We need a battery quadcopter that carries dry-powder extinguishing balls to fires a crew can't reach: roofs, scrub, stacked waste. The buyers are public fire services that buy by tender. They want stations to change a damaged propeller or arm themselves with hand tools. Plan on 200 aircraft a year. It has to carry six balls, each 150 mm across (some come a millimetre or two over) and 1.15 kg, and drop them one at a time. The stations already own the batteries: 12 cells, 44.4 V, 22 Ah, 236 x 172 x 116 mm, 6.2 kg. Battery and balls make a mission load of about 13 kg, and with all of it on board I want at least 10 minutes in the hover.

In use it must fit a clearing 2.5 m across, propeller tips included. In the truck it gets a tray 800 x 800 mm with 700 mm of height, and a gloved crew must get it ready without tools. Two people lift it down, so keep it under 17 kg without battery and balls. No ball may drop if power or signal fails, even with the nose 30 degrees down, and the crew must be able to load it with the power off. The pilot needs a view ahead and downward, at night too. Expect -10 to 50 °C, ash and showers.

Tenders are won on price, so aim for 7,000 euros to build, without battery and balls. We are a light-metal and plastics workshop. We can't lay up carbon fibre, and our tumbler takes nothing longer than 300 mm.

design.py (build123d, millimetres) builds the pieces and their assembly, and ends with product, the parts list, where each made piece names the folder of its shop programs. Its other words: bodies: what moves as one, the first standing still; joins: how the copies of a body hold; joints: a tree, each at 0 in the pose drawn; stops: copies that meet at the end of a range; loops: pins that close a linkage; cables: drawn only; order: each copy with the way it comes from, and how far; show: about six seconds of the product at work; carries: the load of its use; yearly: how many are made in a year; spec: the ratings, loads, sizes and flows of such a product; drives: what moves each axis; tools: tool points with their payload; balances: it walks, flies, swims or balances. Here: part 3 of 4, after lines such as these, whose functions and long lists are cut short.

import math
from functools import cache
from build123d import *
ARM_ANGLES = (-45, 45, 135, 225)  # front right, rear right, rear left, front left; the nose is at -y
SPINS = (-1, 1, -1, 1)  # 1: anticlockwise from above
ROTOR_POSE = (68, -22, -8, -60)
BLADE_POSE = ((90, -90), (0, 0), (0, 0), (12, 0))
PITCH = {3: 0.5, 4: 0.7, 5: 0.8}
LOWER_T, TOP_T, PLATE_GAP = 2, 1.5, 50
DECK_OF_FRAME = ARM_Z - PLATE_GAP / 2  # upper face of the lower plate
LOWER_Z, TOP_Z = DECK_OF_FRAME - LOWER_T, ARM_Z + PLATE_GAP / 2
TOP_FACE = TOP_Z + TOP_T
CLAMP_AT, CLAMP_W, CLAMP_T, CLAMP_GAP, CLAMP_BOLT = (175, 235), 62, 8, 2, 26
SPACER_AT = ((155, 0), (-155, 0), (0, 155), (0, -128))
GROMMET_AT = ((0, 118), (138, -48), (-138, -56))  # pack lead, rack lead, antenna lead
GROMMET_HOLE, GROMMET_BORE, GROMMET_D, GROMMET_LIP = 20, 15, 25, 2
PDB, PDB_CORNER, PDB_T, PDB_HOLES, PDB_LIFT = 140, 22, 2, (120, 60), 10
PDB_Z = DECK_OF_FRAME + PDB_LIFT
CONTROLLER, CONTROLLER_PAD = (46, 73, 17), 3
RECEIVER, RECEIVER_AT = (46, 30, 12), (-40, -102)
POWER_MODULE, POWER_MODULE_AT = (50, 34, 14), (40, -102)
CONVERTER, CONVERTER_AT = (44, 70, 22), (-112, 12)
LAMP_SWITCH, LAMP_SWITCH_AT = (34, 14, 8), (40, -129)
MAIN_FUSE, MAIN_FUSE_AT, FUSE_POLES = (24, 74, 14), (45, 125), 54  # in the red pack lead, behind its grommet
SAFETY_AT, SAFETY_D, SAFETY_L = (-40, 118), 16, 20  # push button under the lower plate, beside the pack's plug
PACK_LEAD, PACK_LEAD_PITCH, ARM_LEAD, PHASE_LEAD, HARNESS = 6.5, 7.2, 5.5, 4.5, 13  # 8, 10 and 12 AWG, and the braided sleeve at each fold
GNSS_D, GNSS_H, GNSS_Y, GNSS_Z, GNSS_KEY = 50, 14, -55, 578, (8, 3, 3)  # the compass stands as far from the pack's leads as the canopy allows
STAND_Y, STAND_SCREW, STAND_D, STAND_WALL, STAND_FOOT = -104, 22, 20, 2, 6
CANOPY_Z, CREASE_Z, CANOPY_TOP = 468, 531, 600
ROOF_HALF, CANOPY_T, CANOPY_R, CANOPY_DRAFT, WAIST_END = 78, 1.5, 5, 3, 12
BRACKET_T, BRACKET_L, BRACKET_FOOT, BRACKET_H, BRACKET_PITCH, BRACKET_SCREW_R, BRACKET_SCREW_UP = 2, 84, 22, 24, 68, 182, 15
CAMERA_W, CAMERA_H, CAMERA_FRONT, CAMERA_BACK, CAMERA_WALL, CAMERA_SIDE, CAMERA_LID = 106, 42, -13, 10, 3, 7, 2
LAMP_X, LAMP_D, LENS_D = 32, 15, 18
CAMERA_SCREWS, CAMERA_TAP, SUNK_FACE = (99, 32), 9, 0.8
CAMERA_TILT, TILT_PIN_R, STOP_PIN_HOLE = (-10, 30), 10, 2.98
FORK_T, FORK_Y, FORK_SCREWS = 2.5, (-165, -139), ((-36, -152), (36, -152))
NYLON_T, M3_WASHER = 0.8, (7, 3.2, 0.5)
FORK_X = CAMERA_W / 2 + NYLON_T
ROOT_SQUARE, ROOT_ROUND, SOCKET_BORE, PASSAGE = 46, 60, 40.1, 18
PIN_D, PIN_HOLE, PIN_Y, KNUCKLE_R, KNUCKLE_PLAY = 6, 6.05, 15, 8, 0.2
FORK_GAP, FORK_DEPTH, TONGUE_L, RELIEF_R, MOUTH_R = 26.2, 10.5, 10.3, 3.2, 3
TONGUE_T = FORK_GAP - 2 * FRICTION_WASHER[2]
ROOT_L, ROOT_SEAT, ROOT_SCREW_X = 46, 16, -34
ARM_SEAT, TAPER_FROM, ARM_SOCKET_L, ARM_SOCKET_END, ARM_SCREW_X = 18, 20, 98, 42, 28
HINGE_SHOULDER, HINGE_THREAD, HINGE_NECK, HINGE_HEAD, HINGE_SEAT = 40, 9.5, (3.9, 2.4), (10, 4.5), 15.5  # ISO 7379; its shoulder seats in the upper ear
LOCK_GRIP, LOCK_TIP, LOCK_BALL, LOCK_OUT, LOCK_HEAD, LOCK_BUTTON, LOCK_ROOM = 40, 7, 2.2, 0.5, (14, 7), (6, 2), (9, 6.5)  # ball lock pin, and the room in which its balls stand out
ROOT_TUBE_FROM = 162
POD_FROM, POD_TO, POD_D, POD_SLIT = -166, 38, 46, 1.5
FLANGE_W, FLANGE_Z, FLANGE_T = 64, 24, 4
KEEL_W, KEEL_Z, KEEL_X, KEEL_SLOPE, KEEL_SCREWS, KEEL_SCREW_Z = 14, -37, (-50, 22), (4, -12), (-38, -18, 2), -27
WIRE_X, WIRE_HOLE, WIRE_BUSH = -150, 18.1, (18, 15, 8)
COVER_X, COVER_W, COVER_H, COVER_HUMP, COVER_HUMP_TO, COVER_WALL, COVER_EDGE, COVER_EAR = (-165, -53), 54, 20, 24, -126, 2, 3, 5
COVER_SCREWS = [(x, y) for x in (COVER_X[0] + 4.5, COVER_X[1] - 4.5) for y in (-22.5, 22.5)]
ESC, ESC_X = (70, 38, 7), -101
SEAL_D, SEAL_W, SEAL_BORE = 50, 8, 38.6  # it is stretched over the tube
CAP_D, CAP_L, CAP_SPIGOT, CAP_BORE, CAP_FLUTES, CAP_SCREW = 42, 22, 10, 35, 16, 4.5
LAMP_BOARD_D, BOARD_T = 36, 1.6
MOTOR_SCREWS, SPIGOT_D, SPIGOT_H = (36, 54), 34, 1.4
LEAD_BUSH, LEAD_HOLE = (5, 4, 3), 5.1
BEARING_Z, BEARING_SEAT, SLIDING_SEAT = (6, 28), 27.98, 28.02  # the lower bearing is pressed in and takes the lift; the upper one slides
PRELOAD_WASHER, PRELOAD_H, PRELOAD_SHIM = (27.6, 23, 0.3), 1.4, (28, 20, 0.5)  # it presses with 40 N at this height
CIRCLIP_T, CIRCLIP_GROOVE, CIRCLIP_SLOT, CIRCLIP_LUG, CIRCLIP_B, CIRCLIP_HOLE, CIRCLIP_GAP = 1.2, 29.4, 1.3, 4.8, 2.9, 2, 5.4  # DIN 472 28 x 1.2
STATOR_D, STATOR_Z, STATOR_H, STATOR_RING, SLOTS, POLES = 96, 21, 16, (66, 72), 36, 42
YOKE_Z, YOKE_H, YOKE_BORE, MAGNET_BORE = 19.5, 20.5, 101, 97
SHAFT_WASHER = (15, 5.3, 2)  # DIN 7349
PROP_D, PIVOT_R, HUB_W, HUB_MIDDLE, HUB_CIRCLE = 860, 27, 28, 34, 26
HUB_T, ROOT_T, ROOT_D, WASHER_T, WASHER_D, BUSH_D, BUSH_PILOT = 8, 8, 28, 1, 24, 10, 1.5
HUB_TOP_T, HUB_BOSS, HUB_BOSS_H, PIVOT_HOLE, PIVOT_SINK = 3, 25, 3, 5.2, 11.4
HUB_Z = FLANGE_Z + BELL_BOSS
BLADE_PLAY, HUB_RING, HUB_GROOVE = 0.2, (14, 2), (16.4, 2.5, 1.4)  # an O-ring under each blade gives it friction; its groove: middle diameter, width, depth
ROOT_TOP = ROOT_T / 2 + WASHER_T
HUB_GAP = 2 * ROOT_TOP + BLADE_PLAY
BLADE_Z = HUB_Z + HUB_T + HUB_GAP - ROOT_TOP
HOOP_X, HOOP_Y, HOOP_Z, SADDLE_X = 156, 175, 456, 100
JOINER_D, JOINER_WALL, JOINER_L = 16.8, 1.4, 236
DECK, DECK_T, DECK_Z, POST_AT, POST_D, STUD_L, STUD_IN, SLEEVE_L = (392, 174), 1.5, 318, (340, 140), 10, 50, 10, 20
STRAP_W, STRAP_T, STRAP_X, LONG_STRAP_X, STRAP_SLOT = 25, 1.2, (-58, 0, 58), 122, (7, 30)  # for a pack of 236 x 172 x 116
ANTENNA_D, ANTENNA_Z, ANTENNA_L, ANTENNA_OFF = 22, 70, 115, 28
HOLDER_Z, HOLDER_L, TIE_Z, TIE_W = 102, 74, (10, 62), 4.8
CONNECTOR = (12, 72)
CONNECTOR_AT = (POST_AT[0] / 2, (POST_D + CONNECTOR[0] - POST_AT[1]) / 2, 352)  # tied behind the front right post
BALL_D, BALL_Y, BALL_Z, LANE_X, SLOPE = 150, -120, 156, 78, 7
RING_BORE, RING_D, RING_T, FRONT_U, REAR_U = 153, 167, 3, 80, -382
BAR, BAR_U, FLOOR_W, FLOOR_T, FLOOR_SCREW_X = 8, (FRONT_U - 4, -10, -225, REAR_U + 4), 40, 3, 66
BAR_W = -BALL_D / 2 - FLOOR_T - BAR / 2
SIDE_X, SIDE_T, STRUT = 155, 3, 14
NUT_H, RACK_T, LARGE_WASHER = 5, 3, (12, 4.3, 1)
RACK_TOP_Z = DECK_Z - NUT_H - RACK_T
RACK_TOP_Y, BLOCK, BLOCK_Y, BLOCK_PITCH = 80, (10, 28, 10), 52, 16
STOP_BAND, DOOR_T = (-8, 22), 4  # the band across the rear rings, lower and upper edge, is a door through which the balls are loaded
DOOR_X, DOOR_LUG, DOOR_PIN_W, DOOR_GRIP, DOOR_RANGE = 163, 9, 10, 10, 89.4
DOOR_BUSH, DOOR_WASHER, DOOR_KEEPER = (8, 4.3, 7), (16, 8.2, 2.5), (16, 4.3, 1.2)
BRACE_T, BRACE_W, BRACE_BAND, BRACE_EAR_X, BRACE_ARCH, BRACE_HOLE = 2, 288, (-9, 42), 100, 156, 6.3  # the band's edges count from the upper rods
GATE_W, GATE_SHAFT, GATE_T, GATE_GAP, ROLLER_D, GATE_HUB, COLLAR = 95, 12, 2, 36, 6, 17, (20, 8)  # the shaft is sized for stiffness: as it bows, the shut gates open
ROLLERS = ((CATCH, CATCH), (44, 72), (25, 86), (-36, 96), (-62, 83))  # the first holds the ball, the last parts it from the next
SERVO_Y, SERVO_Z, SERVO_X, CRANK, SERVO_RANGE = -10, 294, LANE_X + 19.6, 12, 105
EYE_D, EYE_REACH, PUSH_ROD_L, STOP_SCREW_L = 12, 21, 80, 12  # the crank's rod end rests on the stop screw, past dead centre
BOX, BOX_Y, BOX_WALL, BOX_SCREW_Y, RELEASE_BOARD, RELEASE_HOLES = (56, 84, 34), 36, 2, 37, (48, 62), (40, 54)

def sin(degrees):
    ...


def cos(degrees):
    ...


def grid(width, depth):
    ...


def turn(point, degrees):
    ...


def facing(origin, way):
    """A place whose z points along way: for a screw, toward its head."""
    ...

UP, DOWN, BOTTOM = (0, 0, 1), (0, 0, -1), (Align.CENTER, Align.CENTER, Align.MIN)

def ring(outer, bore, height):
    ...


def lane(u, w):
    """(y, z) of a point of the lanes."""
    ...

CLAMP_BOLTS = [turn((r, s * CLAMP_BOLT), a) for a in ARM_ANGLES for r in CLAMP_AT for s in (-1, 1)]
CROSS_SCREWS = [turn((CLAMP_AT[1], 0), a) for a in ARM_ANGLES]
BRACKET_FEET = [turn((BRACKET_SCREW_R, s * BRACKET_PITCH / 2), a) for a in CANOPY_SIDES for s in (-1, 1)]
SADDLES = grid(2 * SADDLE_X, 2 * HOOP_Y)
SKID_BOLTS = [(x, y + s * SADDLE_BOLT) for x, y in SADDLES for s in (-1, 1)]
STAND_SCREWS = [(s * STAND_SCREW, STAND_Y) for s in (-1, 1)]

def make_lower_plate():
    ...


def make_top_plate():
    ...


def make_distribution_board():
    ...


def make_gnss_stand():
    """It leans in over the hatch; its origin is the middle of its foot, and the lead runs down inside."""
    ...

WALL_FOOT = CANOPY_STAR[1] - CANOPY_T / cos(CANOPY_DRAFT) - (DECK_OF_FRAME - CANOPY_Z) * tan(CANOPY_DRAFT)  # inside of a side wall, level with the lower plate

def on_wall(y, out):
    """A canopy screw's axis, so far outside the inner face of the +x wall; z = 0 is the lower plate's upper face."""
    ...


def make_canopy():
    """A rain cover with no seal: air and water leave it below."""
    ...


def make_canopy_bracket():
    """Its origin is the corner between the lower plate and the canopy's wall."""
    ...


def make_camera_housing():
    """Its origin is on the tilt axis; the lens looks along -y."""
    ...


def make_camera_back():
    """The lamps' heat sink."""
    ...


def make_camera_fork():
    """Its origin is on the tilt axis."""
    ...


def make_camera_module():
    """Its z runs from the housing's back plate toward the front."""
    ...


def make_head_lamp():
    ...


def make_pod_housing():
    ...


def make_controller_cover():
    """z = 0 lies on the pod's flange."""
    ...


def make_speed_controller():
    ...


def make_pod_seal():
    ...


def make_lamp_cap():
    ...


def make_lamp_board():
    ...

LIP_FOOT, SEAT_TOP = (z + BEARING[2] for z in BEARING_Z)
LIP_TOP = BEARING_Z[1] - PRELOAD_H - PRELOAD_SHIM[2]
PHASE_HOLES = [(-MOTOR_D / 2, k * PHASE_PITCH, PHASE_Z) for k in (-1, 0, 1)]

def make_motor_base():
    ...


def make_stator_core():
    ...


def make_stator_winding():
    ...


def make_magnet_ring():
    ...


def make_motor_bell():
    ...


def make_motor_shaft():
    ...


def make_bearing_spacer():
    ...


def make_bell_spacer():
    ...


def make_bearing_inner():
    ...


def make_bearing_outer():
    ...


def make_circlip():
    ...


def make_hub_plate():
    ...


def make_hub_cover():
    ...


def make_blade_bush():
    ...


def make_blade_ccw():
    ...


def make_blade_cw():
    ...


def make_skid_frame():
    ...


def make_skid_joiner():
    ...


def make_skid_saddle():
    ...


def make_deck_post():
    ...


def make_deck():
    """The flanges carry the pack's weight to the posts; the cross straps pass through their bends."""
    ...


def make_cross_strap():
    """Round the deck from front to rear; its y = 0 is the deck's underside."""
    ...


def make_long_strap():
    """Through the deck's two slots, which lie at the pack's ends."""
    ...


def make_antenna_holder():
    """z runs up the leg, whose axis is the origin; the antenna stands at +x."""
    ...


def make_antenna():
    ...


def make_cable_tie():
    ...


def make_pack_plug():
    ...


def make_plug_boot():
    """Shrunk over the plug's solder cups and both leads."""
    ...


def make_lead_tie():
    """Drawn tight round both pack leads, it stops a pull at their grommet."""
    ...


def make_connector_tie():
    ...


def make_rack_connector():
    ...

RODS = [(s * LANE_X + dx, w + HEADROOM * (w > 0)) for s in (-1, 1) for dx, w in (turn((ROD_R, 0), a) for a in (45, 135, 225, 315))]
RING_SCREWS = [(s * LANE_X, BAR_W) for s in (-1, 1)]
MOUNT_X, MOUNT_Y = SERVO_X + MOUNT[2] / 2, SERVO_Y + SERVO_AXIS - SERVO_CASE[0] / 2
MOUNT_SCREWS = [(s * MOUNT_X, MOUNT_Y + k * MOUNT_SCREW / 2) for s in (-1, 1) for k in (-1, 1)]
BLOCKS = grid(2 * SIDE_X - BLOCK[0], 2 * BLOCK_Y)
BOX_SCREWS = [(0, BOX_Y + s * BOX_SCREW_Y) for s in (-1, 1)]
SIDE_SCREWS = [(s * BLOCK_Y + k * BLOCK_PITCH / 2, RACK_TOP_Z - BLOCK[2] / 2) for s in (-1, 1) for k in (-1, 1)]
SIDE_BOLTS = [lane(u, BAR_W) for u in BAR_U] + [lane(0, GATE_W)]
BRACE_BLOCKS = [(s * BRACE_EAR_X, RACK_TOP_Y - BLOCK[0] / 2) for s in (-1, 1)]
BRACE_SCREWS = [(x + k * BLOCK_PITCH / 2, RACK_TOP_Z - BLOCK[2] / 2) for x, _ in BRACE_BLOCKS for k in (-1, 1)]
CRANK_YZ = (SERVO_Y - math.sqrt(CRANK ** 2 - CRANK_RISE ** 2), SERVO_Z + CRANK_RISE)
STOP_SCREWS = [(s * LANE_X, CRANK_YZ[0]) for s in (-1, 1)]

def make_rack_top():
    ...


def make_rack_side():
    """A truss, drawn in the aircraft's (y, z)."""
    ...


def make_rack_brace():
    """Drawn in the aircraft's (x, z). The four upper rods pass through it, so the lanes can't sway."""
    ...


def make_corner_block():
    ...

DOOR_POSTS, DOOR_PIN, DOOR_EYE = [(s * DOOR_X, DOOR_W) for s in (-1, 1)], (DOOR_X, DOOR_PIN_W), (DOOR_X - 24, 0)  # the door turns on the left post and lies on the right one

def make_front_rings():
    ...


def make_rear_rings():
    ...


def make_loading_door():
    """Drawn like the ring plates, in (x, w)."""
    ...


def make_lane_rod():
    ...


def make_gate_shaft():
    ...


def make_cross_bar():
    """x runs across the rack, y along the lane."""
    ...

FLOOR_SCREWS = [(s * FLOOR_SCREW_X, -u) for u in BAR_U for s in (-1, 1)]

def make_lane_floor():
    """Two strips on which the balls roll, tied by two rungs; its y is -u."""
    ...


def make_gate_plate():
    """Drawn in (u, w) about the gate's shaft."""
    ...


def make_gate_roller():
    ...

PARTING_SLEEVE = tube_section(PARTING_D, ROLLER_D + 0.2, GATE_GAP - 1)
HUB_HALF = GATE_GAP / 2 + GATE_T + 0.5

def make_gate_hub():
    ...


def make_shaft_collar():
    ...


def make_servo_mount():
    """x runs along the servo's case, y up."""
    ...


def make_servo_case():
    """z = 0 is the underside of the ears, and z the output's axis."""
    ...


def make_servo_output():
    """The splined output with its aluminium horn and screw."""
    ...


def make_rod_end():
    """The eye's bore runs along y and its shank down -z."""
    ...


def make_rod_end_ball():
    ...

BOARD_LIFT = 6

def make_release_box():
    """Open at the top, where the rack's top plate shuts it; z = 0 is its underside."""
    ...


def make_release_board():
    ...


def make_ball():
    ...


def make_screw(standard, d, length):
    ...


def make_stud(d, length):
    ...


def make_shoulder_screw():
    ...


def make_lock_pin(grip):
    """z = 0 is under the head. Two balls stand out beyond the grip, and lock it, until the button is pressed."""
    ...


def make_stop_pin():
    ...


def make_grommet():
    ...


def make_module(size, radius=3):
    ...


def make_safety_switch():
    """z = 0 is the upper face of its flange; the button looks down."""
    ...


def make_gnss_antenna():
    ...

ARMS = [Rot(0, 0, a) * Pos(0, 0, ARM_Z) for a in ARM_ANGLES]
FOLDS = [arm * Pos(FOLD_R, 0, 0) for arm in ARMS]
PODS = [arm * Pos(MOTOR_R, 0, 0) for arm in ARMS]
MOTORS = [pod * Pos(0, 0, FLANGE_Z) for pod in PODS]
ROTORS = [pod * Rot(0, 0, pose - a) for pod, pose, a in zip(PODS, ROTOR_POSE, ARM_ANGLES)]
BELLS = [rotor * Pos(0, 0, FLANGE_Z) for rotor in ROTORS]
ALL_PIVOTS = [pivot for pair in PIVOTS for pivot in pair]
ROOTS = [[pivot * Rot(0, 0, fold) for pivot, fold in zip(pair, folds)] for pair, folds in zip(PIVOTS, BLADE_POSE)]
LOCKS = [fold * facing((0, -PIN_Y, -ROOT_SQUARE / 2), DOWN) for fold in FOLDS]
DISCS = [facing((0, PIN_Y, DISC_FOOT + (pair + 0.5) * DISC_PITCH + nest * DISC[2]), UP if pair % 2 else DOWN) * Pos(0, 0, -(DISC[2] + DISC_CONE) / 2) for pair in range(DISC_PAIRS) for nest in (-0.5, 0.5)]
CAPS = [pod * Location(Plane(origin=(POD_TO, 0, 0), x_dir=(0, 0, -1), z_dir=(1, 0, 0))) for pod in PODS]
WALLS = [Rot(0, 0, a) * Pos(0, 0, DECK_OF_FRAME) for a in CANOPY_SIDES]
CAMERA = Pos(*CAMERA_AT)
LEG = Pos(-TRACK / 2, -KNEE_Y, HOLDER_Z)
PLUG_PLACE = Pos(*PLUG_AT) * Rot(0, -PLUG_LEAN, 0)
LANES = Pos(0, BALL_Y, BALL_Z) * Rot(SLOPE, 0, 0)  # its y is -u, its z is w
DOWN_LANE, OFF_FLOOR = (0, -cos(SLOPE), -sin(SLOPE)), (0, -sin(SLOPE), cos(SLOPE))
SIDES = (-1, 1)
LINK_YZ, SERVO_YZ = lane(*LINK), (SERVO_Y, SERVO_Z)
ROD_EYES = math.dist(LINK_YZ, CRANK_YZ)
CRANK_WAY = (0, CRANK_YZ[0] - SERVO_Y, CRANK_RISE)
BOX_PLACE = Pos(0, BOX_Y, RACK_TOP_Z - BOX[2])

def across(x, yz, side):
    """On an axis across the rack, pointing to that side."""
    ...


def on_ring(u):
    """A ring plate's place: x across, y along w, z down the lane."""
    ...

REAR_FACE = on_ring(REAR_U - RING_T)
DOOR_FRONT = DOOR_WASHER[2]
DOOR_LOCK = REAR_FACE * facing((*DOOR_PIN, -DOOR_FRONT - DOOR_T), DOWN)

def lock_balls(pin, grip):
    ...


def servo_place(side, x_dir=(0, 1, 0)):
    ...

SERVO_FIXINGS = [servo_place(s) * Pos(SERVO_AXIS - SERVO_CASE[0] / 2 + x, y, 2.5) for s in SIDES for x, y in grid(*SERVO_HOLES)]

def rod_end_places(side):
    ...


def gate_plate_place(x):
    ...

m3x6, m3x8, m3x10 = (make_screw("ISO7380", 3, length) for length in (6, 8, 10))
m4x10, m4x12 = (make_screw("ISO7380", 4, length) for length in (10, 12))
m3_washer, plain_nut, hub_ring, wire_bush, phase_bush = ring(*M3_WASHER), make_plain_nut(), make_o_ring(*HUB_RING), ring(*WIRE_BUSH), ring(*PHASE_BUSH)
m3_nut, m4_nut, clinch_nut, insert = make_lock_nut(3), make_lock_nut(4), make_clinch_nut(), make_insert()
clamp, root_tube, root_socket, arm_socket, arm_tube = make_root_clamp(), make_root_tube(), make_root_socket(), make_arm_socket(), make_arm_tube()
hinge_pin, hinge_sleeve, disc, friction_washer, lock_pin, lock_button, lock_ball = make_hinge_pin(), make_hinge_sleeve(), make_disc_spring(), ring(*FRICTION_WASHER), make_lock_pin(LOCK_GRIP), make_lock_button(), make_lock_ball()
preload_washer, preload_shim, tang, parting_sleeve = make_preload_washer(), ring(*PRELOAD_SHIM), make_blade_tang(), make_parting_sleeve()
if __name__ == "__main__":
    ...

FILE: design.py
    large_washer, door_bush, door_washer, door_keeper = ring(*LARGE_WASHER), ring(*DOOR_BUSH), ring(*DOOR_WASHER), ring(*DOOR_KEEPER)
    pod_housing, cover, esc, seal, cap, lamp_board = make_pod_housing(), make_controller_cover(), make_speed_controller(), make_pod_seal(), make_lamp_cap(), make_lamp_board()
    base, core, winding, magnets, bell, shaft = make_motor_base(), make_stator_core(), make_stator_winding(), make_magnet_ring(), make_motor_bell(), make_motor_shaft()
    inner, outer, circlip, bearing_spacer, bell_spacer, shaft_washer = make_bearing_inner(), make_bearing_outer(), make_circlip(), make_bearing_spacer(), make_bell_spacer(), ring(*SHAFT_WASHER)
    hub, hub_cover, bush, washer, blades = make_hub_plate(), make_hub_cover(), make_blade_bush(), ring(WASHER_D, BUSH_D + 0.2, WASHER_T), {1: make_blade_ccw(), -1: make_blade_cw()}
    bracket, grommet, frame_spacer, board_spacer, head_lamp = make_canopy_bracket(), make_grommet(), ring(6, 3, PLATE_GAP), ring(6, 3, PDB_LIFT), make_head_lamp()
    lead_bush, shoulder_screw, nylon_washer, wave_washer = ring(*LEAD_BUSH), make_shoulder_screw(), ring(9, 4.3, NYLON_T), ring(9, 4.3, 0.5)
    skid, joiner, saddle, post, stud, cross_strap, tie = make_skid_frame(), make_skid_joiner(), make_skid_saddle(), make_deck_post(), make_stud(4, STUD_L), make_cross_strap(), make_cable_tie()
    rack_sleeve, rack_side, block, rod, bar = ring(8, 4.3, SLEEVE_L), make_rack_side(), make_corner_block(), make_lane_rod(), make_cross_bar()
    gate_plate, roller, gate_hub, collar, set_screw, link_spacer = make_gate_plate(), make_gate_roller(), make_gate_hub(), make_shaft_collar(), make_stud(3, 4), ring(6, 3.2, GATE_GAP / 2 - 3)
    mount, servo_case, servo_output, rod_end, rod_ball, push_rod, ball = make_servo_mount(), make_servo_case(), make_servo_output(), make_rod_end(), make_rod_end_ball(), make_stud(3, PUSH_ROD_L), make_ball()
    gate_out, collar_x = GATE_GAP / 2 + GATE_T, HUB_HALF + 0.3
    assembly = Compound(children=[
        Pos(0, 0, LOWER_Z) * make_lower_plate(),  # Lower plate-1
        Pos(0, 0, TOP_Z) * make_top_plate(),  # Top plate-1
        *[arm * Location(Plane(origin=(r, 0, s * PLATE_GAP / 2), x_dir=(0, -s, 0), z_dir=(1, 0, 0))) * clamp for arm in ARMS for s in (-1, 1) for r in CLAMP_AT],  # Root clamp
        *[facing((*p, LOWER_Z), DOWN) * make_screw("ISO4762", 4, 60) for p in CLAMP_BOLTS],  # Clamp bolt
        *[Pos(*p, TOP_FACE) * m4_nut for p in CLAMP_BOLTS],  # Clamp nut
        *[facing((*p, LOWER_Z), DOWN) * m4x10 for p in CROSS_SCREWS],  # Cross screw
        *[Pos(*p, DECK_OF_FRAME) * frame_spacer for p in SPACER_AT],  # Frame spacer
        *[facing((*p, z), way) * m3x10 for z, way in ((LOWER_Z, DOWN), (TOP_FACE, UP)) for p in SPACER_AT],  # Frame screw
        *[Pos(*p, DECK_OF_FRAME) * grommet for p in GROMMET_AT],  # Grommet
        *[Pos(*p, DECK_OF_FRAME) * board_spacer for p in grid(*PDB_HOLES)],  # Board spacer
        *[facing((*p, LOWER_Z), DOWN) * m3x6 for p in grid(*PDB_HOLES)],  # Board spacer screw
        Pos(0, 0, PDB_Z) * make_distribution_board(),  # Distribution board-1
        *[Pos(*p, PDB_Z + PDB_T) * m3x6 for p in grid(*PDB_HOLES)],  # Board screw
        Pos(0, 0, PDB_Z + PDB_T) * make_module((CONTROLLER[0] - 6, CONTROLLER[1] - 9, CONTROLLER_PAD)),  # Foam pad-1
        Pos(0, 0, PDB_Z + PDB_T + CONTROLLER_PAD) * make_module(CONTROLLER),  # Flight controller-1
        Pos(*RECEIVER_AT, DECK_OF_FRAME) * make_module(RECEIVER),  # Receiver-1
        Pos(*POWER_MODULE_AT, DECK_OF_FRAME) * make_module(POWER_MODULE),  # Power module-1
        Pos(*CONVERTER_AT, DECK_OF_FRAME) * make_module(CONVERTER),  # Rack converter-1
        Pos(*LAMP_SWITCH_AT, DECK_OF_FRAME) * make_module(LAMP_SWITCH),  # Lamp switch-1
        Pos(*MAIN_FUSE_AT, DECK_OF_FRAME) * make_module(MAIN_FUSE),  # Main fuse-1
        Pos(*SAFETY_AT, LOWER_Z) * make_safety_switch(),  # Safety switch-1
        Pos(0, STAND_Y, TOP_FACE) * make_gnss_stand(),  # GNSS stand-1
        *[facing((*p, TOP_FACE), DOWN) * insert for p in STAND_SCREWS],  # Stand insert
        *[facing((*p, TOP_Z), DOWN) * m3x6 for p in STAND_SCREWS],  # Stand screw
        Pos(0, GNSS_Y, GNSS_Z) * make_gnss_antenna(),  # GNSS antenna-1
        PLUG_PLACE * make_pack_plug(),  # Pack plug-1
        PLUG_PLACE * make_plug_boot(),  # Plug boot-1
        Pos(GROMMET_AT[0][0] - PACK_LEAD_PITCH / 2, GROMMET_AT[0][1], DECK_OF_FRAME + GROMMET_LIP) * make_lead_tie(),  # Lead tie-1
        Pos(*CONNECTOR_AT) * make_rack_connector(),  # Rack connector-1
        Pos(POST_AT[0] / 2, -POST_AT[1] / 2, CONNECTOR_AT[2] + CONNECTOR[1] / 2 + 2) * Rot(0, 0, 90) * make_connector_tie(),  # Connector tie-1
        Pos(0, 0, CANOPY_Z) * make_canopy(),  # Canopy-1
        *[wall * Pos(WALL_FOOT, 0, 0) * bracket for wall in WALLS],  # Canopy bracket
        *[Pos(*p, DECK_OF_FRAME + BRACKET_T) * clinch_nut for p in BRACKET_FEET],  # Foot nut
        *[wall * on_wall(s * BRACKET_PITCH / 2, -BRACKET_T) * Rot(180, 0, 0) * clinch_nut for wall in WALLS for s in SIDES],  # Wall nut
        *[facing((*p, LOWER_Z), DOWN) * m3x8 for p in BRACKET_FEET],  # Bracket screw
        *[wall * on_wall(s * BRACKET_PITCH / 2, CANOPY_T) * m3_washer for wall in WALLS for s in SIDES],  # Canopy washer
        *[wall * on_wall(s * BRACKET_PITCH / 2, CANOPY_T + M3_WASHER[2]) * m3x8 for wall in WALLS for s in SIDES],  # Canopy screw
        CAMERA * make_camera_fork(),  # Camera fork-1
        *[Pos(*p, DECK_OF_FRAME + FORK_T) * clinch_nut for p in FORK_SCREWS],  # Fork nut
        *[facing((*p, LOWER_Z), DOWN) * m3x8 for p in FORK_SCREWS],  # Fork screw
        CAMERA * make_camera_housing(),  # Camera housing-1
        CAMERA * Pos(0, CAMERA_BACK, 0) * Rot(90, 0, 0) * make_camera_module(),  # Camera module-1
        *[CAMERA * Pos(s * LAMP_X, CAMERA_BACK, 0) * Rot(90, 0, 0) * head_lamp for s in SIDES],  # Head lamp
        CAMERA * Pos(0, CAMERA_BACK, 0) * Rot(-90, 0, 0) * make_camera_back(),  # Camera back-1
        *[CAMERA * facing((x, CAMERA_BACK + CAMERA_LID, z), (0, 1, 0)) * m3x8 for x, z in grid(*CAMERA_SCREWS)],  # Camera screw
        *[CAMERA * facing((k * LAMP_X, CAMERA_BACK, 0), (0, 1, 0)) * lead_bush for k in (-1, 0, 1)],  # Camera lead bush
        *[CAMERA * facing((s * CAMERA_W / 2, 0, 0), (s, 0, 0)) * nylon_washer for s in SIDES],  # Tilt washer
        *[CAMERA * facing((s * (FORK_X + FORK_T), 0, 0), (s, 0, 0)) * wave_washer for s in SIDES],  # Tilt wave washer
        *[CAMERA * facing((s * CAMERA_W / 2, 0, 0), (s, 0, 0)) * shoulder_screw for s in SIDES],  # Tilt screw
        CAMERA * facing((CAMERA_W / 2 - 6, 0, -TILT_PIN_R), (1, 0, 0)) * make_stop_pin(),  # Tilt stop pin-1
        *[arm * Pos(ROOT_TUBE_FROM, 0, 0) * root_tube for arm in ARMS],  # Root tube
        *[fold * root_socket for fold in FOLDS],  # Root socket
        *[fold * facing((ROOT_SCREW_X, -ROOT_SQUARE / 2, 0), (0, -1, 0)) * m3x6 for fold in FOLDS],  # Root socket screw
        *[fold * facing((0, PIN_Y, HINGE_SEAT), DOWN) * hinge_pin for fold in FOLDS],  # Hinge pin
        *[fold * place * disc for fold in FOLDS for place in DISCS],  # Disc spring
        *[fold * Pos(0, PIN_Y, 0) * hinge_sleeve for fold in FOLDS],  # Hinge sleeve
        *[fold * Pos(0, PIN_Y, TONGUE_T / 2) * friction_washer for fold in FOLDS],  # Friction washer
        *[place * lock_pin for place in LOCKS],  # Lock pin
        *[place * lock_button for place in LOCKS],  # Lock button
        *[place * lock_ball for pin in LOCKS for place in lock_balls(pin, LOCK_GRIP)],  # Lock ball
        *[fold * arm_socket for fold in FOLDS],  # Arm socket
        *[fold * facing((ARM_SCREW_X, 0, -ROOT_SQUARE / 2), DOWN) * m3x6 for fold in FOLDS],  # Arm socket screw
        *[fold * Pos(ARM_SEAT, 0, 0) * arm_tube for fold in FOLDS],  # Arm tube
        *[pod * facing((POD_FROM - SEAL_W, 0, 0), (1, 0, 0)) * seal for pod in PODS],  # Pod seal
        *[pod * pod_housing for pod in PODS],  # Pod housing
        *[pod * facing((x, -KEEL_W / 2, KEEL_SCREW_Z), (0, -1, 0)) * make_screw("ISO4762", 4, 14) for pod in PODS for x in KEEL_SCREWS],  # Pod clamp screw
        *[motor * Pos(WIRE_X, 0, -WIRE_BUSH[2]) * wire_bush for motor in MOTORS],  # Arm lead bush
        *[motor * Pos(ESC_X, 0, 0) * esc for motor in MOTORS],  # Speed controller
        *[motor * cover for motor in MOTORS],  # Controller cover
        *[motor * Pos(*p, COVER_EAR) * m3x10 for motor in MOTORS for p in COVER_SCREWS],  # Cover screw
        *[place * cap for place in CAPS],  # Lamp cap
        *[place * Pos(0, 0, -CAP_SPIGOT) * lamp_board for place in CAPS],  # Lamp board
        *[pod * facing((POD_TO - CAP_SCREW, s * POD_D / 2, 0), (0, s, 0)) * m3x6 for pod in PODS for s in SIDES],  # Cap screw
        *[motor * base for motor in MOTORS],  # Motor base
        *[motor * facing((*p, -FLANGE_T), DOWN) * make_screw("ISO4762", 4, 10) for motor in MOTORS for p in grid(*MOTOR_SCREWS)],  # Motor screw
        *[motor * facing(p, (1, 0, 0)) * phase_bush for motor in MOTORS for p in PHASE_HOLES],  # Phase lead bush
        *[motor * Pos(0, 0, STATOR_Z) * core for motor in MOTORS],  # Stator core
        *[motor * Pos(0, 0, STATOR_Z) * winding for motor in MOTORS],  # Stator winding
        *[motor * Pos(0, 0, z) * outer for motor in MOTORS for z in BEARING_Z],  # Bearing outer ring
        *[motor * Pos(0, 0, z) * inner for motor in MOTORS for z in BEARING_Z],  # Bearing inner ring
        *[motor * Pos(0, 0, BEARING_Z[0] - CIRCLIP_T) * circlip for motor in MOTORS],  # Circlip
        *[motor * Pos(0, 0, LIP_FOOT) * bearing_spacer for motor in MOTORS],  # Bearing spacer
        *[motor * Pos(0, 0, LIP_TOP) * preload_shim for motor in MOTORS],  # Preload shim
        *[motor * Pos(0, 0, BEARING_Z[1] - PRELOAD_H) * preload_washer for motor in MOTORS],  # Preload washer
        *[motor * Pos(0, 0, SEAT_TOP) * bell_spacer for motor in MOTORS],  # Bell spacer
        *[place * shaft for place in BELLS],  # Motor shaft
        *[place * bell for place in BELLS],  # Motor bell
        *[place * Pos(0, 0, YOKE_Z) * magnets for place in BELLS],  # Magnet ring
        *[place * Pos(0, 0, BEARING_Z[0] - SHAFT_WASHER[2]) * shaft_washer for place in BELLS],  # Shaft washer
        *[place * facing((0, 0, BEARING_Z[0] - SHAFT_WASHER[2]), DOWN) * make_screw("ISO7380", 5, 12) for place in BELLS],  # Shaft screw
        *[rotor * Pos(0, 0, HUB_Z) * hub for rotor in ROTORS],  # Hub plate
        *[rotor * Pos(*turn((HUB_CIRCLE / 2, 0), a), HUB_Z + HUB_T) * make_screw("ISO10642", 3, 14) for rotor in ROTORS for a in ARM_ANGLES],  # Hub screw
        *[pivot * Pos(0, 0, ROOT_TOP - HUB_GAP - BUSH_PILOT) * bush for pivot in ALL_PIVOTS],  # Blade bush
        *[pivot * Pos(0, 0, -ROOT_TOP - (BLADE_PLAY + HUB_GROOVE[2]) / 2) * hub_ring for pivot in ALL_PIVOTS],  # Blade O-ring
        *[pivot * Pos(0, 0, z) * washer for pivot in ALL_PIVOTS for z in (-ROOT_TOP, ROOT_T / 2)],  # Blade washer
        *[root * blades[-1] for pair, spin in zip(ROOTS, SPINS) if spin < 0 for root in pair],  # Blade CW
        *[root * blades[1] for pair, spin in zip(ROOTS, SPINS) if spin > 0 for root in pair],  # Blade CCW
        *[root * tang for pair in ROOTS for root in pair],  # Blade tang
        *[rotor * Pos(0, 0, BLADE_Z + ROOT_TOP) * hub_cover for rotor in ROTORS],  # Hub cover

        *[pivot * Pos(0, 0, ROOT_TOP + HUB_TOP_T + HUB_BOSS_H) * make_screw("ISO10642", 5, 25) for pivot in ALL_PIVOTS],  # Blade screw
        *[Rot(0, 0, a) * skid for a in (0, 180)],  # Skid frame
        *[Pos(-JOINER_L / 2, s * HOOP_Y, HOOP_Z) * joiner for s in SIDES],  # Skid joiner
        *[Location(Plane(origin=(*p, HOOP_Z + s * (LOWER_Z - HOOP_Z)), x_dir=(0, -s, 0), z_dir=(1, 0, 0))) * saddle for s in (1, -1) for p in SADDLES],  # Skid saddle
        *[facing((*p, 2 * HOOP_Z - LOWER_Z), DOWN) * make_screw("ISO4762", 4, 40) for p in SKID_BOLTS],  # Skid bolt
        *[Pos(*p, DECK_OF_FRAME) * m4_nut for p in SKID_BOLTS],  # Skid nut
        LEG * make_antenna_holder(),  # Antenna holder-1
        *[LEG * Pos(0, 0, z) * tie for z in TIE_Z],  # Cable tie
        LEG * Pos(ANTENNA_OFF, 0, ANTENNA_Z - HOLDER_Z) * make_antenna(),  # Link antenna-1
        LEG * facing((ANTENNA_OFF + ANTENNA_D / 2 + 9, 0, 24), (1, 0, 0)) * insert,  # Holder insert-1
        LEG * facing((ANTENNA_OFF + ANTENNA_D / 2 + 10, 0, 24), (1, 0, 0)) * m3x10,  # Holder screw-1
        *[Pos(*p, DECK_Z + DECK_T) * post for p in grid(*POST_AT)],  # Deck post
        *[Pos(*p, DECK_OF_FRAME) * m4x12 for p in grid(*POST_AT)],  # Post screw
        *[Pos(*p, DECK_Z + DECK_T + STUD_IN) * stud for p in grid(*POST_AT)],  # Deck stud
        Pos(0, 0, DECK_Z) * make_deck(),  # Deck-1
        *[facing((*p, DECK_Z), DOWN) * m4_nut for p in grid(*POST_AT)],  # Deck nut
        Pos(0, 0, DECK_Z) * Rot(90, 0, 0) * make_long_strap(),  # Long strap-1
        *[Location(Plane.YZ.offset(x)) * Pos(0, DECK_Z, 0) * cross_strap for x in STRAP_X],  # Cross strap
        Pos(0, 0, RACK_TOP_Z) * make_rack_top(),  # Rack top-1
        *[Pos(*p, RACK_TOP_Z - SLEEVE_L) * rack_sleeve for p in grid(*POST_AT)],  # Rack sleeve
        *[facing((*p, RACK_TOP_Z - SLEEVE_L), DOWN) * large_washer for p in grid(*POST_AT)],  # Rack washer
        *[facing((*p, RACK_TOP_Z - SLEEVE_L - LARGE_WASHER[2]), DOWN) * m4_nut for p in grid(*POST_AT)],  # Rack nut
        *[Pos(*p, RACK_TOP_Z - BLOCK[2] / 2) * Rot(0, 0, a) * block for blocks, a in ((BLOCKS, 0), (BRACE_BLOCKS, 90)) for p in blocks],  # Corner block
        *[Pos(*p, RACK_TOP_Z + RACK_T) * m3x8 for p in BLOCKS + BRACE_BLOCKS + MOUNT_SCREWS + BOX_SCREWS],  # Rack top screw
        *[Pos(*p, RACK_TOP_Z + RACK_T) * make_screw("ISO7380", 3, STOP_SCREW_L) for p in STOP_SCREWS],  # Stop screw
        *[facing((*p, RACK_TOP_Z), DOWN) * m3_nut for p in STOP_SCREWS],  # Stop nut
        Location(Plane.XZ.offset(-RACK_TOP_Y - BRACE_T)) * make_rack_brace(),  # Rack brace-1
        *[facing((x, RACK_TOP_Y + BRACE_T, z), (0, 1, 0)) * m3x8 for x, z in BRACE_SCREWS],  # Brace screw
        *[Location(Plane.YZ.offset(x)) * rack_side for x in (-SIDE_X - SIDE_T, SIDE_X)],  # Rack side
        *[across(s * (SIDE_X + SIDE_T), p, s) * m3x10 for s in SIDES for p in SIDE_SCREWS],  # Side screw
        *[across(s * (SIDE_X + SIDE_T), p, s) * m4x10 for s in SIDES for p in SIDE_BOLTS],  # Bar screw
        *[LANES * Pos(0, -u, BAR_W) * bar for u in BAR_U],  # Cross bar
        LANES * Pos(0, 0, BAR_W + BAR / 2) * make_lane_floor(),  # Lane floor-1
        *[LANES * Pos(*p, -BALL_D / 2) * make_screw("ISO10642", 3, 10) for p in FLOOR_SCREWS],  # Floor screw
        on_ring(FRONT_U) * make_front_rings(),  # Front rings-1
        REAR_FACE * make_rear_rings(),  # Rear rings-1
        *[on_ring(REAR_U) * Pos(*p) * rod for p in RODS],  # Lane rod
        *[on_ring(FRONT_U + RING_T) * Pos(*p) * m3x10 for p in RODS + RING_SCREWS],  # Front ring screw
        *[REAR_FACE * facing((*p, 0), DOWN) * m3x10 for p in RODS + RING_SCREWS],  # Rear ring screw
        REAR_FACE * Pos(0, 0, -DOOR_FRONT - DOOR_T) * make_loading_door(),  # Loading door-1
        *[REAR_FACE * facing((*p, 0), DOWN) * door_bush for p in DOOR_POSTS],  # Door bush
        *[REAR_FACE * facing((*p, 0), DOWN) * door_washer for p in DOOR_POSTS],  # Door washer
        *[REAR_FACE * facing((*p, -DOOR_BUSH[2]), DOWN) * door_keeper for p in DOOR_POSTS],  # Door keeper
        *[REAR_FACE * facing((*p, -DOOR_BUSH[2] - DOOR_KEEPER[2]), DOWN) * make_screw("ISO7380", 4, 20) for p in DOOR_POSTS],  # Door screw
        *[REAR_FACE * Pos(*p, RING_T) * m4_nut for p in DOOR_POSTS],  # Door nut
        DOOR_LOCK * make_lock_pin(DOOR_GRIP),  # Door pin-1
        DOOR_LOCK * lock_button,  # Door pin button-1
        *[place * lock_ball for place in lock_balls(DOOR_LOCK, DOOR_GRIP)],  # Door pin ball
        across(-SIDE_X, lane(0, GATE_W), 1) * make_gate_shaft(),  # Gate shaft-1
        *[Location(Plane(origin=(s * LANE_X + k * collar_x, *lane(0, GATE_W)), x_dir=UP, z_dir=(k, 0, 0))) * collar for s in SIDES for k in SIDES],  # Shaft collar
        *[Pos(s * LANE_X + k * (collar_x + COLLAR[1] / 2), *lane(0, GATE_W)) * Pos(0, 0, GATE_SHAFT / 2 + 4) * set_screw for s in SIDES for k in SIDES],  # Collar screw
        *[across(s * LANE_X, lane(0, GATE_W), 1) * gate_hub for s in SIDES],  # Gate hub
        *[gate_plate_place(s * LANE_X + k * (GATE_GAP + GATE_T) / 2) * gate_plate for s in SIDES for k in SIDES],  # Gate plate
        *[across(s * LANE_X - GATE_GAP / 2, lane(*p), 1) * roller for s in SIDES for p in ROLLERS],  # Gate roller
        *[across(s * LANE_X - PARTING_SLEEVE[-1][1] / 2, lane(*ROLLERS[-1]), 1) * parting_sleeve for s in SIDES],  # Parting sleeve
        *[across(s * LANE_X + k * gate_out, lane(*p), k) * m3x8 for s in SIDES for k in SIDES for p in ROLLERS],  # Roller screw
        *[across(s * LANE_X + k * 3, LINK_YZ, k) * link_spacer for s in SIDES for k in SIDES],  # Link spacer
        *[across(s * (LANE_X + gate_out), LINK_YZ, s) * make_screw("ISO4762", 3, 45) for s in SIDES],  # Link bolt
        *[across(s * (LANE_X - gate_out), LINK_YZ, -s) * m3_nut for s in SIDES],  # Link nut
        *[Location(Plane.YZ.offset(s * MOUNT_X)) * Pos(MOUNT_Y, SERVO_Z) * mount for s in SIDES],  # Servo mount
        *[servo_place(s) * servo_case for s in SIDES],  # Servo case
        *[servo_place(s, CRANK_WAY) * servo_output for s in SIDES],  # Servo output
        *[ear * m3_washer for ear in SERVO_FIXINGS],  # Servo washer
        *[ear * Pos(0, 0, M3_WASHER[2]) * m3x8 for ear in SERVO_FIXINGS],  # Servo screw
        *[across(s * (LANE_X - 3), CRANK_YZ, -s) * m3x10 for s in SIDES],  # Crank screw
        *[place * rod_end for s in SIDES for place in rod_end_places(s)],  # Rod end
        *[place * rod_ball for s in SIDES for place in rod_end_places(s)],  # Rod end ball
        *[rod_end_places(s)[0] * Pos(0, 0, (PUSH_ROD_L - ROD_EYES) / 2) * push_rod for s in SIDES],  # Push rod
        *[place * facing((0, 0, -EYE_REACH), DOWN) * plain_nut for s in SIDES for place in rod_end_places(s)],  # Push rod nut
        BOX_PLACE * make_release_box(),  # Release box-1
        *[BOX_PLACE * Pos(*p) * insert for p in [(x, y, BOARD_LIFT) for x, y in grid(*RELEASE_HOLES)] + [(0, s * BOX_SCREW_Y, BOX[2]) for s in SIDES]],  # Box insert
        BOX_PLACE * Pos(0, 0, BOARD_LIFT) * make_release_board(),  # Release board-1
        *[BOX_PLACE * Pos(*p, BOARD_LIFT + BOARD_T) * m3x6 for p in grid(*RELEASE_HOLES)],  # Release board screw
        *[Pos(s * LANE_X, BALL_Y, BALL_Z) * ball for s in SIDES],  # Extinguishing ball
    ])


# ================================================================ product
def n(piece, first, count=1):
    """Names of copies; first counts from 0."""
    return [f"{piece}-{first + k + 1}" for k in range(count)]


def of(i, **counts):
    """The copies on arm or lane i: pieces by name, with how many each has."""
    return [copy for piece, count in counts.items() for copy in n(piece.replace("_", " "), i * count, count)]


def xyz(place):
    return [round(v, 3) for v in place.position]


def way(place, direction):
    return [round(v, 5) for v in (place * Pos(*direction)).position - place.position]


def made(name, material, finish, **more):
    return {name: {"folder": name.lower().replace(" ", "_"), "material": material, "finish": finish, **more}}


def bought(name, what, finish=None, **more):
    return {name: {"bought": what, **({"finish": finish} if finish else {}), **more}}


def tapped(d, start, end, male=False):
    return {"male": male, "d": d, "pitch": PITCH[d], "from": list(start), "to": list(end)}


LAMINATE, AL, AL_HARD, AL_SHEET, STAINLESS = "phenolic laminate", "aluminium 6061-T6", "aluminium 7075-T6", "aluminium 5052-H32", "stainless steel 303"
BLACK, CARBON, DARK = "black anodised", "#1d1d20 plastic", "blackened steel"
MOTOR_KIT, SERVO, ROD_END = "frameless brushless outrunner motor 9616, 36 slots, 42 poles, 100 KV, 48 V 2600 W", "standard-size digital hobby servo with aluminium horn, 6.8 V 2.5 A, 180 deg, 2 N m", "female rod end M3, right-hand, bore 3, 2.4 kN"
BALL_LOCK = "self-locking ball lock pin 6 x {}, 7 over the balls, push-button release, low head with lanyard, stainless, 16 kN double shear"
# Screws that have neither a lock nut nor thread locker (see the joins) come with a dry locking patch.
SCREWS = {"ISO4762 M4x60": ["Clamp bolt"], "ISO4762 M4x40": ["Skid bolt"], "ISO4762 M4x14": ["Pod clamp screw"], "ISO4762 M4x10": ["Motor screw"], "ISO4762 M3x45": ["Link bolt"],
          "ISO10642 M5x25": ["Blade screw"], "ISO7380 M5x12": ["Shaft screw"], "ISO7380 M4x20": ["Door screw"], "ISO7380 M4x12": ["Post screw"], "ISO7380 M4x10": ["Bar screw", "Cross screw"], f"ISO7380 M3x{STOP_SCREW_L}": ["Stop screw"],
          "ISO7380 M3x10": ["Frame screw", "Cover screw", "Holder screw", "Side screw", "Front ring screw", "Rear ring screw", "Crank screw"],
          "ISO7380 M3x8": ["Bracket screw", "Canopy screw", "Fork screw", "Camera screw", "Rack top screw", "Roller screw", "Servo screw", "Brace screw"],
          "ISO7380 M3x6": ["Board spacer screw", "Board screw", "Stand screw", "Cap screw", "Release board screw", "Root socket screw", "Arm socket screw"], "ISO10642 M3x14": ["Hub screw"], "ISO10642 M3x10": ["Floor screw"], "ISO4026 M3x4": ["Collar screw"],
          "ISO10511 M4": ["Clamp nut", "Skid nut", "Deck nut", "Rack nut", "Door nut"], "ISO10511 M3": ["Link nut", "Stop nut"], "ISO4032 M3": ["Push rod nut"], "ISO7089 M3": ["Servo washer"], f"ROD M4x{STUD_L}": ["Deck stud"], f"ROD M3x{PUSH_ROD_L}": ["Push rod"]}
PIECES = [
    *[made(name, LAMINATE, CARBON) for name in ("Rack top", "Rack side", "Rack brace", "Front rings", "Rear rings", "Loading door", "Lane floor", "Gate plate")],
    *[made(name, AL, BLACK) for name in ("Root clamp", "Root socket", "Arm socket", "Controller cover", "Motor base", "Motor bell", "Camera housing", "Camera back", "Skid frame", "Skid saddle", "Corner block", "Servo mount", "Shaft collar")],
    *[made(name, AL_HARD, BLACK) for name in ("Lower plate", "Top plate", "Root tube", "Arm tube", "Hub plate", "Hub cover", "Blade tang", "Skid joiner", "Lane rod", "Cross bar", "Gate shaft")],
    *[made(name, AL_SHEET, BLACK) for name in ("Canopy bracket", "Camera fork", "Deck")],
    *[made(name, "PA12", "black plastic") for name in ("GNSS stand", "Antenna holder", "Release box")],
    *[made(name, "PA6-GF30", "#232326 plastic") for name in ("Blade CW", "Blade CCW")],
    *[made(name, STAINLESS, "stainless steel") for name in ("Motor shaft", "Blade bush", "Bearing spacer", "Bell spacer", "Hinge sleeve")],
    made("Deck post", AL, BLACK), made("Gate roller", AL_HARD, "red anodised"), made("Gate hub", "acetal (POM)", "black plastic"), made("Parting sleeve", "acetal (POM)", "#b01e1e plastic"),
    made("Canopy", "ASA", "#e8601c plastic"), made("Pod housing", "aluminium 6063-T6", BLACK),
    made("Pod seal", "rubber EPDM", "black rubber"), made("Lamp cap", "PC", "clear"),
    made("Distribution board", "FR4", "black plastic"), made("Release board", "FR4", "green plastic"), made("Lamp board", "FR4", "white plastic"),
    *[bought(name, what, DARK, material="stainless steel A2-70") for what, names in SCREWS.items() for name in names],
    *[bought(name, "CLINCH M3") for name in ("Foot nut", "Wall nut", "Fork nut")],
    *[bought(name, "INSERT M3x4") for name in ("Stand insert", "Holder insert", "Box insert")],
    bought("Blade O-ring", "ORING {}x{}".format(*HUB_RING), material="rubber EPDM"),
    bought("Canopy washer", "NYLON M3", "black plastic"), bought("Tilt washer", "NYLON M4"), bought("Tilt wave washer", "DIN137 M4"), bought("Tilt stop pin", "ISO2338 3x10"),
    bought("Tilt screw", "shoulder screw 4 x 4, M3, 12.9", DARK, material="alloy steel 12.9", grams=1.5, threads=[tapped(3, (0, 0, 0), (0, 0, -7), True)]),
    bought("Hinge pin", "shoulder screw 6 x 40, M5, ISO 7379, 12.9, zinc-nickel plated", DARK, material="alloy steel 12.9", grams=12.6, threads=[tapped(5, (0, 0, -HINGE_NECK[1]), (0, 0, -HINGE_THREAD), True)]),
    bought("Disc spring", "disc spring DIN 2093 A, 12.5 x 6.2 x 0.7, 660 N, zinc flake coated", "dark grey paint", material="spring steel 51CrV4", grams=0.5, flexible=True),
    bought("Friction washer", "friction washer 6.2 x 15 x 0.5, phosphor bronze", "bronze", material="phosphor bronze", grams=0.6),
    bought("Lock pin", BALL_LOCK.format(LOCK_GRIP), DARK, material="stainless steel", grams=15), bought("Lock button", BALL_LOCK.format(LOCK_GRIP), "red anodised", material="aluminium", grams=0.3),
    bought("Door pin", BALL_LOCK.format(DOOR_GRIP), DARK, material="stainless steel", grams=9), bought("Door pin button", BALL_LOCK.format(DOOR_GRIP), "red anodised", material="aluminium", grams=0.3),
    *[bought(name, BALL_LOCK.format(grip), "bright steel", material="stainless steel", grams=0.05) for name, grip in (("Lock ball", LOCK_GRIP), ("Door pin ball", DOOR_GRIP))],
    bought("Door bush", "aluminium round spacer M4 x 7, plain, outside 8", BLACK, material="aluminium", grams=0.7), bought("Door washer", "nylon spacer washer 8.2 x 16 x 2.5", "black plastic", material="pa66", grams=0.4),
    bought("Door keeper", "large or penny washer M4, 16 x 1.2, A2", DARK, material="stainless steel", grams=1.7), bought("Rack washer", "large or penny washer ISO7093 M4, 12 x 1, A2", DARK, material="stainless steel", grams=0.8),
    bought("Preload washer", "wave spring washer for bearing 6001, 27.6 x 23 x 0.3, 40 N", "bright steel", material="spring steel", grams=0.4, flexible=True),
    bought("Preload shim", "shim ring 20 x 28 x 0.5, steel, DIN 988", "bright steel", material="steel", grams=1.2),
    bought("Bearing outer ring", "BEARING 6001"), bought("Bearing inner ring", "BEARING 6001"),
    bought("Circlip", "bore circlip DIN 472 28 x 1.2, groove 29.4 x 1.3", "blackened spring steel", material="spring steel", grams=1.8, flexible=True),
    bought("Shaft washer", "heavy washer DIN 7349 5.3 x 15 x 2, A2", "stainless steel", material="stainless steel", grams=2.4),
    bought("Blade washer", "PTFE washer 10.2 x 24 x 1", "black plastic", material="PTFE", grams=0.8),
    bought("Frame spacer", "aluminium round spacer M3 x 50, threaded, outside 6", BLACK, material="aluminium", grams=3, threads=[tapped(3, (0, 0, 0), (0, 0, PLATE_GAP))]),
    bought("Board spacer", "aluminium round spacer M3 x 10, threaded, outside 6", "plain aluminium", material="aluminium", grams=0.6, threads=[tapped(3, (0, 0, 0), (0, 0, PDB_LIFT))]),
    bought("Rack sleeve", "aluminium round spacer M4 x 20, plain, outside 8", BLACK, material="aluminium", grams=1.9),
    bought("Link spacer", "aluminium round spacer M3 x 15, plain, outside 6", "plain aluminium", material="aluminium", grams=0.8),
    bought("Grommet", "rubber grommet for a 20 mm hole, 20 x 15, 2 mm panel", "black rubber", material="rubber", grams=2, flexible=True),
    bought("Camera lead bush", "nylon cable bush 5 x 4 x 3", "black plastic", material="pa66", grams=0.1), bought("Phase lead bush", "nylon cable bush 6 x 5 x 3", "black plastic", material="pa66", grams=0.1),
    bought("Arm lead bush", "nylon cable bush 18 x 15 x 8", "black plastic", material="pa66", grams=0.7),
    *[bought(name, "black UV-stabilised nylon cable tie, 4.8 wide, 220 N", "black plastic", material="pa66", grams=1.4) for name in ("Cable tie", "Lead tie", "Connector tie")],
    # Round the pack the cross straps need 585 mm and the long one 720; the rest overlaps.
    *[bought(name, f"rubber-faced hook-and-loop strap 25 x {length} with buckle", "#141414 fabric", material="fabric webbing", grams=0.03 * length, flexible=True) for name, length in (("Cross strap", 750), ("Long strap", 900))],
    bought("Stator core", MOTOR_KIT, "plain steel", material="electrical steel", grams=240), bought("Stator winding", MOTOR_KIT, "copper", material="copper", grams=130),
    bought("Magnet ring", MOTOR_KIT, "#161618 paint", material="steel and NdFeB magnets", grams=140),
    bought("Speed controller", "sensorless brushless speed controller 80 A, 120 A peak, 12S to 14S, potted, with screw terminals, settable current limits and 5 V lamp output", "black plastic", material="potted electronics", grams=70),
    bought("Flight controller", "flight controller with gyros, accelerometers and barometer, 5 V 3 W", "dark grey paint", material="aluminium", grams=85),
    bought("Foam pad", "self-adhesive damping foam pad 40 x 64 x 3", "black foam", material="foam", grams=1),
    bought("Receiver", "2.4 GHz receiver and video link, 12 V 4 W, with antenna socket", "black plastic", material="ABS", grams=30),
    bought("Power module", "power module 60 V to 5 V 3 A and 12 V 3 A, with pack voltage sensing", "dark grey paint", material="aluminium", grams=45),
    bought("Rack converter", "potted step-down converter 60 V to 24 V 3 A", "plain aluminium", material="aluminium", grams=110),
    bought("GNSS antenna", "GNSS receiver with antenna and compass, 5 V 0.5 W", "black plastic", material="ABS", grams=35),
    bought("Link antenna", "2.4 GHz stub antenna 22 x 115 with coaxial lead", "black plastic", material="ABS", grams=40),
    bought("Camera module", "camera module, 120 degree lens, 12 V 1.5 W", "black plastic", material="ABS", grams=14),
    bought("Head lamp", "LED spot lamp 12 V 8 W with lens and driver, which dims it from 70 C", "#fff3d6 plastic", material="aluminium", grams=12),
    bought("Pack plug", "anti-spark DC power plug with 8 mm contacts, 60 V 110 A, 300 A for 10 s", "#d9a520 plastic", material="PA6", grams=22),
    bought("Plug boot", "adhesive-lined heat-shrink boot 26 x 18", "black rubber", material="polyolefin", grams=1, flexible=True),
    bought("Lamp switch", "pulse-controlled lamp switch 12 V 3 A, off without a signal", "black plastic", material="ABS", grams=6),
    bought("Main fuse", "bolt-down strip fuse 300 A, 80 V DC, with insulating base and cover", "black plastic", material="pa66", grams=60),
    bought("Safety switch", "illuminated momentary push button for flight controller, 16 mm panel hole, IP67", "red anodised", material="aluminium", grams=15),
    bought("Rack connector", "M8 in-line plug and socket, 4 poles, 30 V 4 A, IP67", "black plastic", material="PA6", grams=16),
    bought("Servo case", SERVO, "black plastic", material="pa6, glass-filled", grams=58.8),
    bought("Servo output", SERVO, BLACK, material="aluminium", grams=3.5, threads=[tapped(3, (CRANK, 0, 12.1), (CRANK, 0, 16.6))]),
    bought("Rod end", ROD_END, "zinc steel", material="zinc steel", grams=4.5, threads=[tapped(3, (0, 0, -EYE_REACH), (0, 0, 10 - EYE_REACH))]), bought("Rod end ball", ROD_END, "chrome", material="bearing steel", grams=1.5),
    bought("Extinguishing ball", "dry-powder fire extinguishing ball 150 mm", "#f0501a plastic", material="foam shell with powder", grams=1150, prop=True),
]
ARM_NAMES, LANE_NAMES = ("front right", "rear right", "rear left", "front left"), ("left", "right")
BLADES = [n("Blade CCW" if SPINS[i] > 0 else "Blade CW", 2 * (i // 2), 2) for i in range(4)]
BLADE_NAMES = [[f"{name} blade {k}" for k in "ab"] for name in ARM_NAMES]
STRAPS = ["Long strap-1", *n("Cross strap", 0, len(STRAP_X))]
PIN_OUT, DOOR_PIN_OUT = (grip + LOCK_TIP - 2 for grip in (LOCK_GRIP, DOOR_GRIP))  # there the tip leaves its hole
PIN_FREE, DOOR_PIN_FREE = LOCK_GRIP + LOCK_TIP - (ROOT_SQUARE - FORK_GAP) / 2 + 1, DOOR_GRIP + LOCK_TIP - DOOR_FRONT - DOOR_T + 1  # drawn so far, the pins let arm and door go
BALL_RUN = 170


def put(copies, source, travel):
    return {"put": [copies] if isinstance(copies, str) else copies, "from": list(source), "travel": travel}


def group(name, first, *steps):
    return {"group": name, "steps": [{"put": [first]}, *steps]}


def released(lock):
    """The button of a ball lock pin is pressed, and lets its balls sink in."""
    return {f"{lock} ball {k}": LOCK_OUT + 0.1 for k in "ab"}


def add_ball_lock(lock, on, place, grip, travel, pin, balls, seat):
    bodies[lock] = pin
    joints.append({"name": lock, "type": "slide", "on": on, "moves": lock, "at": xyz(place), "axis": way(place, UP), "range": [0, travel], "comes_out": True, "holds_by": [balls[0], seat], "after": released(lock)})
    for (name, sunk), ball, at in zip(released(lock).items(), balls, lock_balls(place, grip)):
        bodies[name] = [ball]
        joints.append({"name": name, "type": "slide", "on": lock, "moves": name, "at": xyz(at), "axis": way(at, DOWN), "range": [0, sunk]})


def parked(i):
    """A rotor turned across its arm, with both blades folded along the arm."""
    return {f"{ARM_NAMES[i]} rotor": (ARM_ANGLES[i] + 90 - ROTOR_POSE[i] + 180) % 360 - 180, **{BLADE_NAMES[i][k]: fold - BLADE_POSE[i][k] for k, fold in enumerate((90, -90))}}


def slack(x, y, z):
    """One loose turn of a lead inside a tube, from x on. Two of them give 50 mm, and folding the arm takes 34."""
    round_tube = [((x + 20 * (k + 1), y + 11 * sin(90 * k), z - 11 * cos(90 * k)), (0.76, 0.65 * cos(90 * k), 0.65 * sin(90 * k))) for k in range(4)]
    return [((x - 10, y, z), OUT), *round_tube, ((x + 110, y, z), OUT)]


def lead(d, colour, *runs):
    """A cable along runs of (body, place, (point, direction), ...)."""
    return {"d": d, "finish": f"{colour} rubber", "through": [[body, xyz(place * Pos(*p)), way(place, to)] for body, place, *points in runs for p, to in points]}


def lanyard(*runs):
    return {**lead(1, "black", *runs), "finish": "stainless steel"}


bodies, joints, stops, loops, drives, joins, cables = {"frame": []}, [], [], [], [], [], []
root_steps, arm_steps, propeller_steps, gate_steps, link_steps = [], [], [], [], []
HERE, OUT = Location(), (1, 0, 0)
LEFT, RIGHT, FORE, AFT = (-1, 0, 0), (1, 0, 0), (0, -1, 0), (0, 1, 0)
UP_LANE = [-v for v in DOWN_LANE]
PDB_TOP = PDB_Z + PDB_T
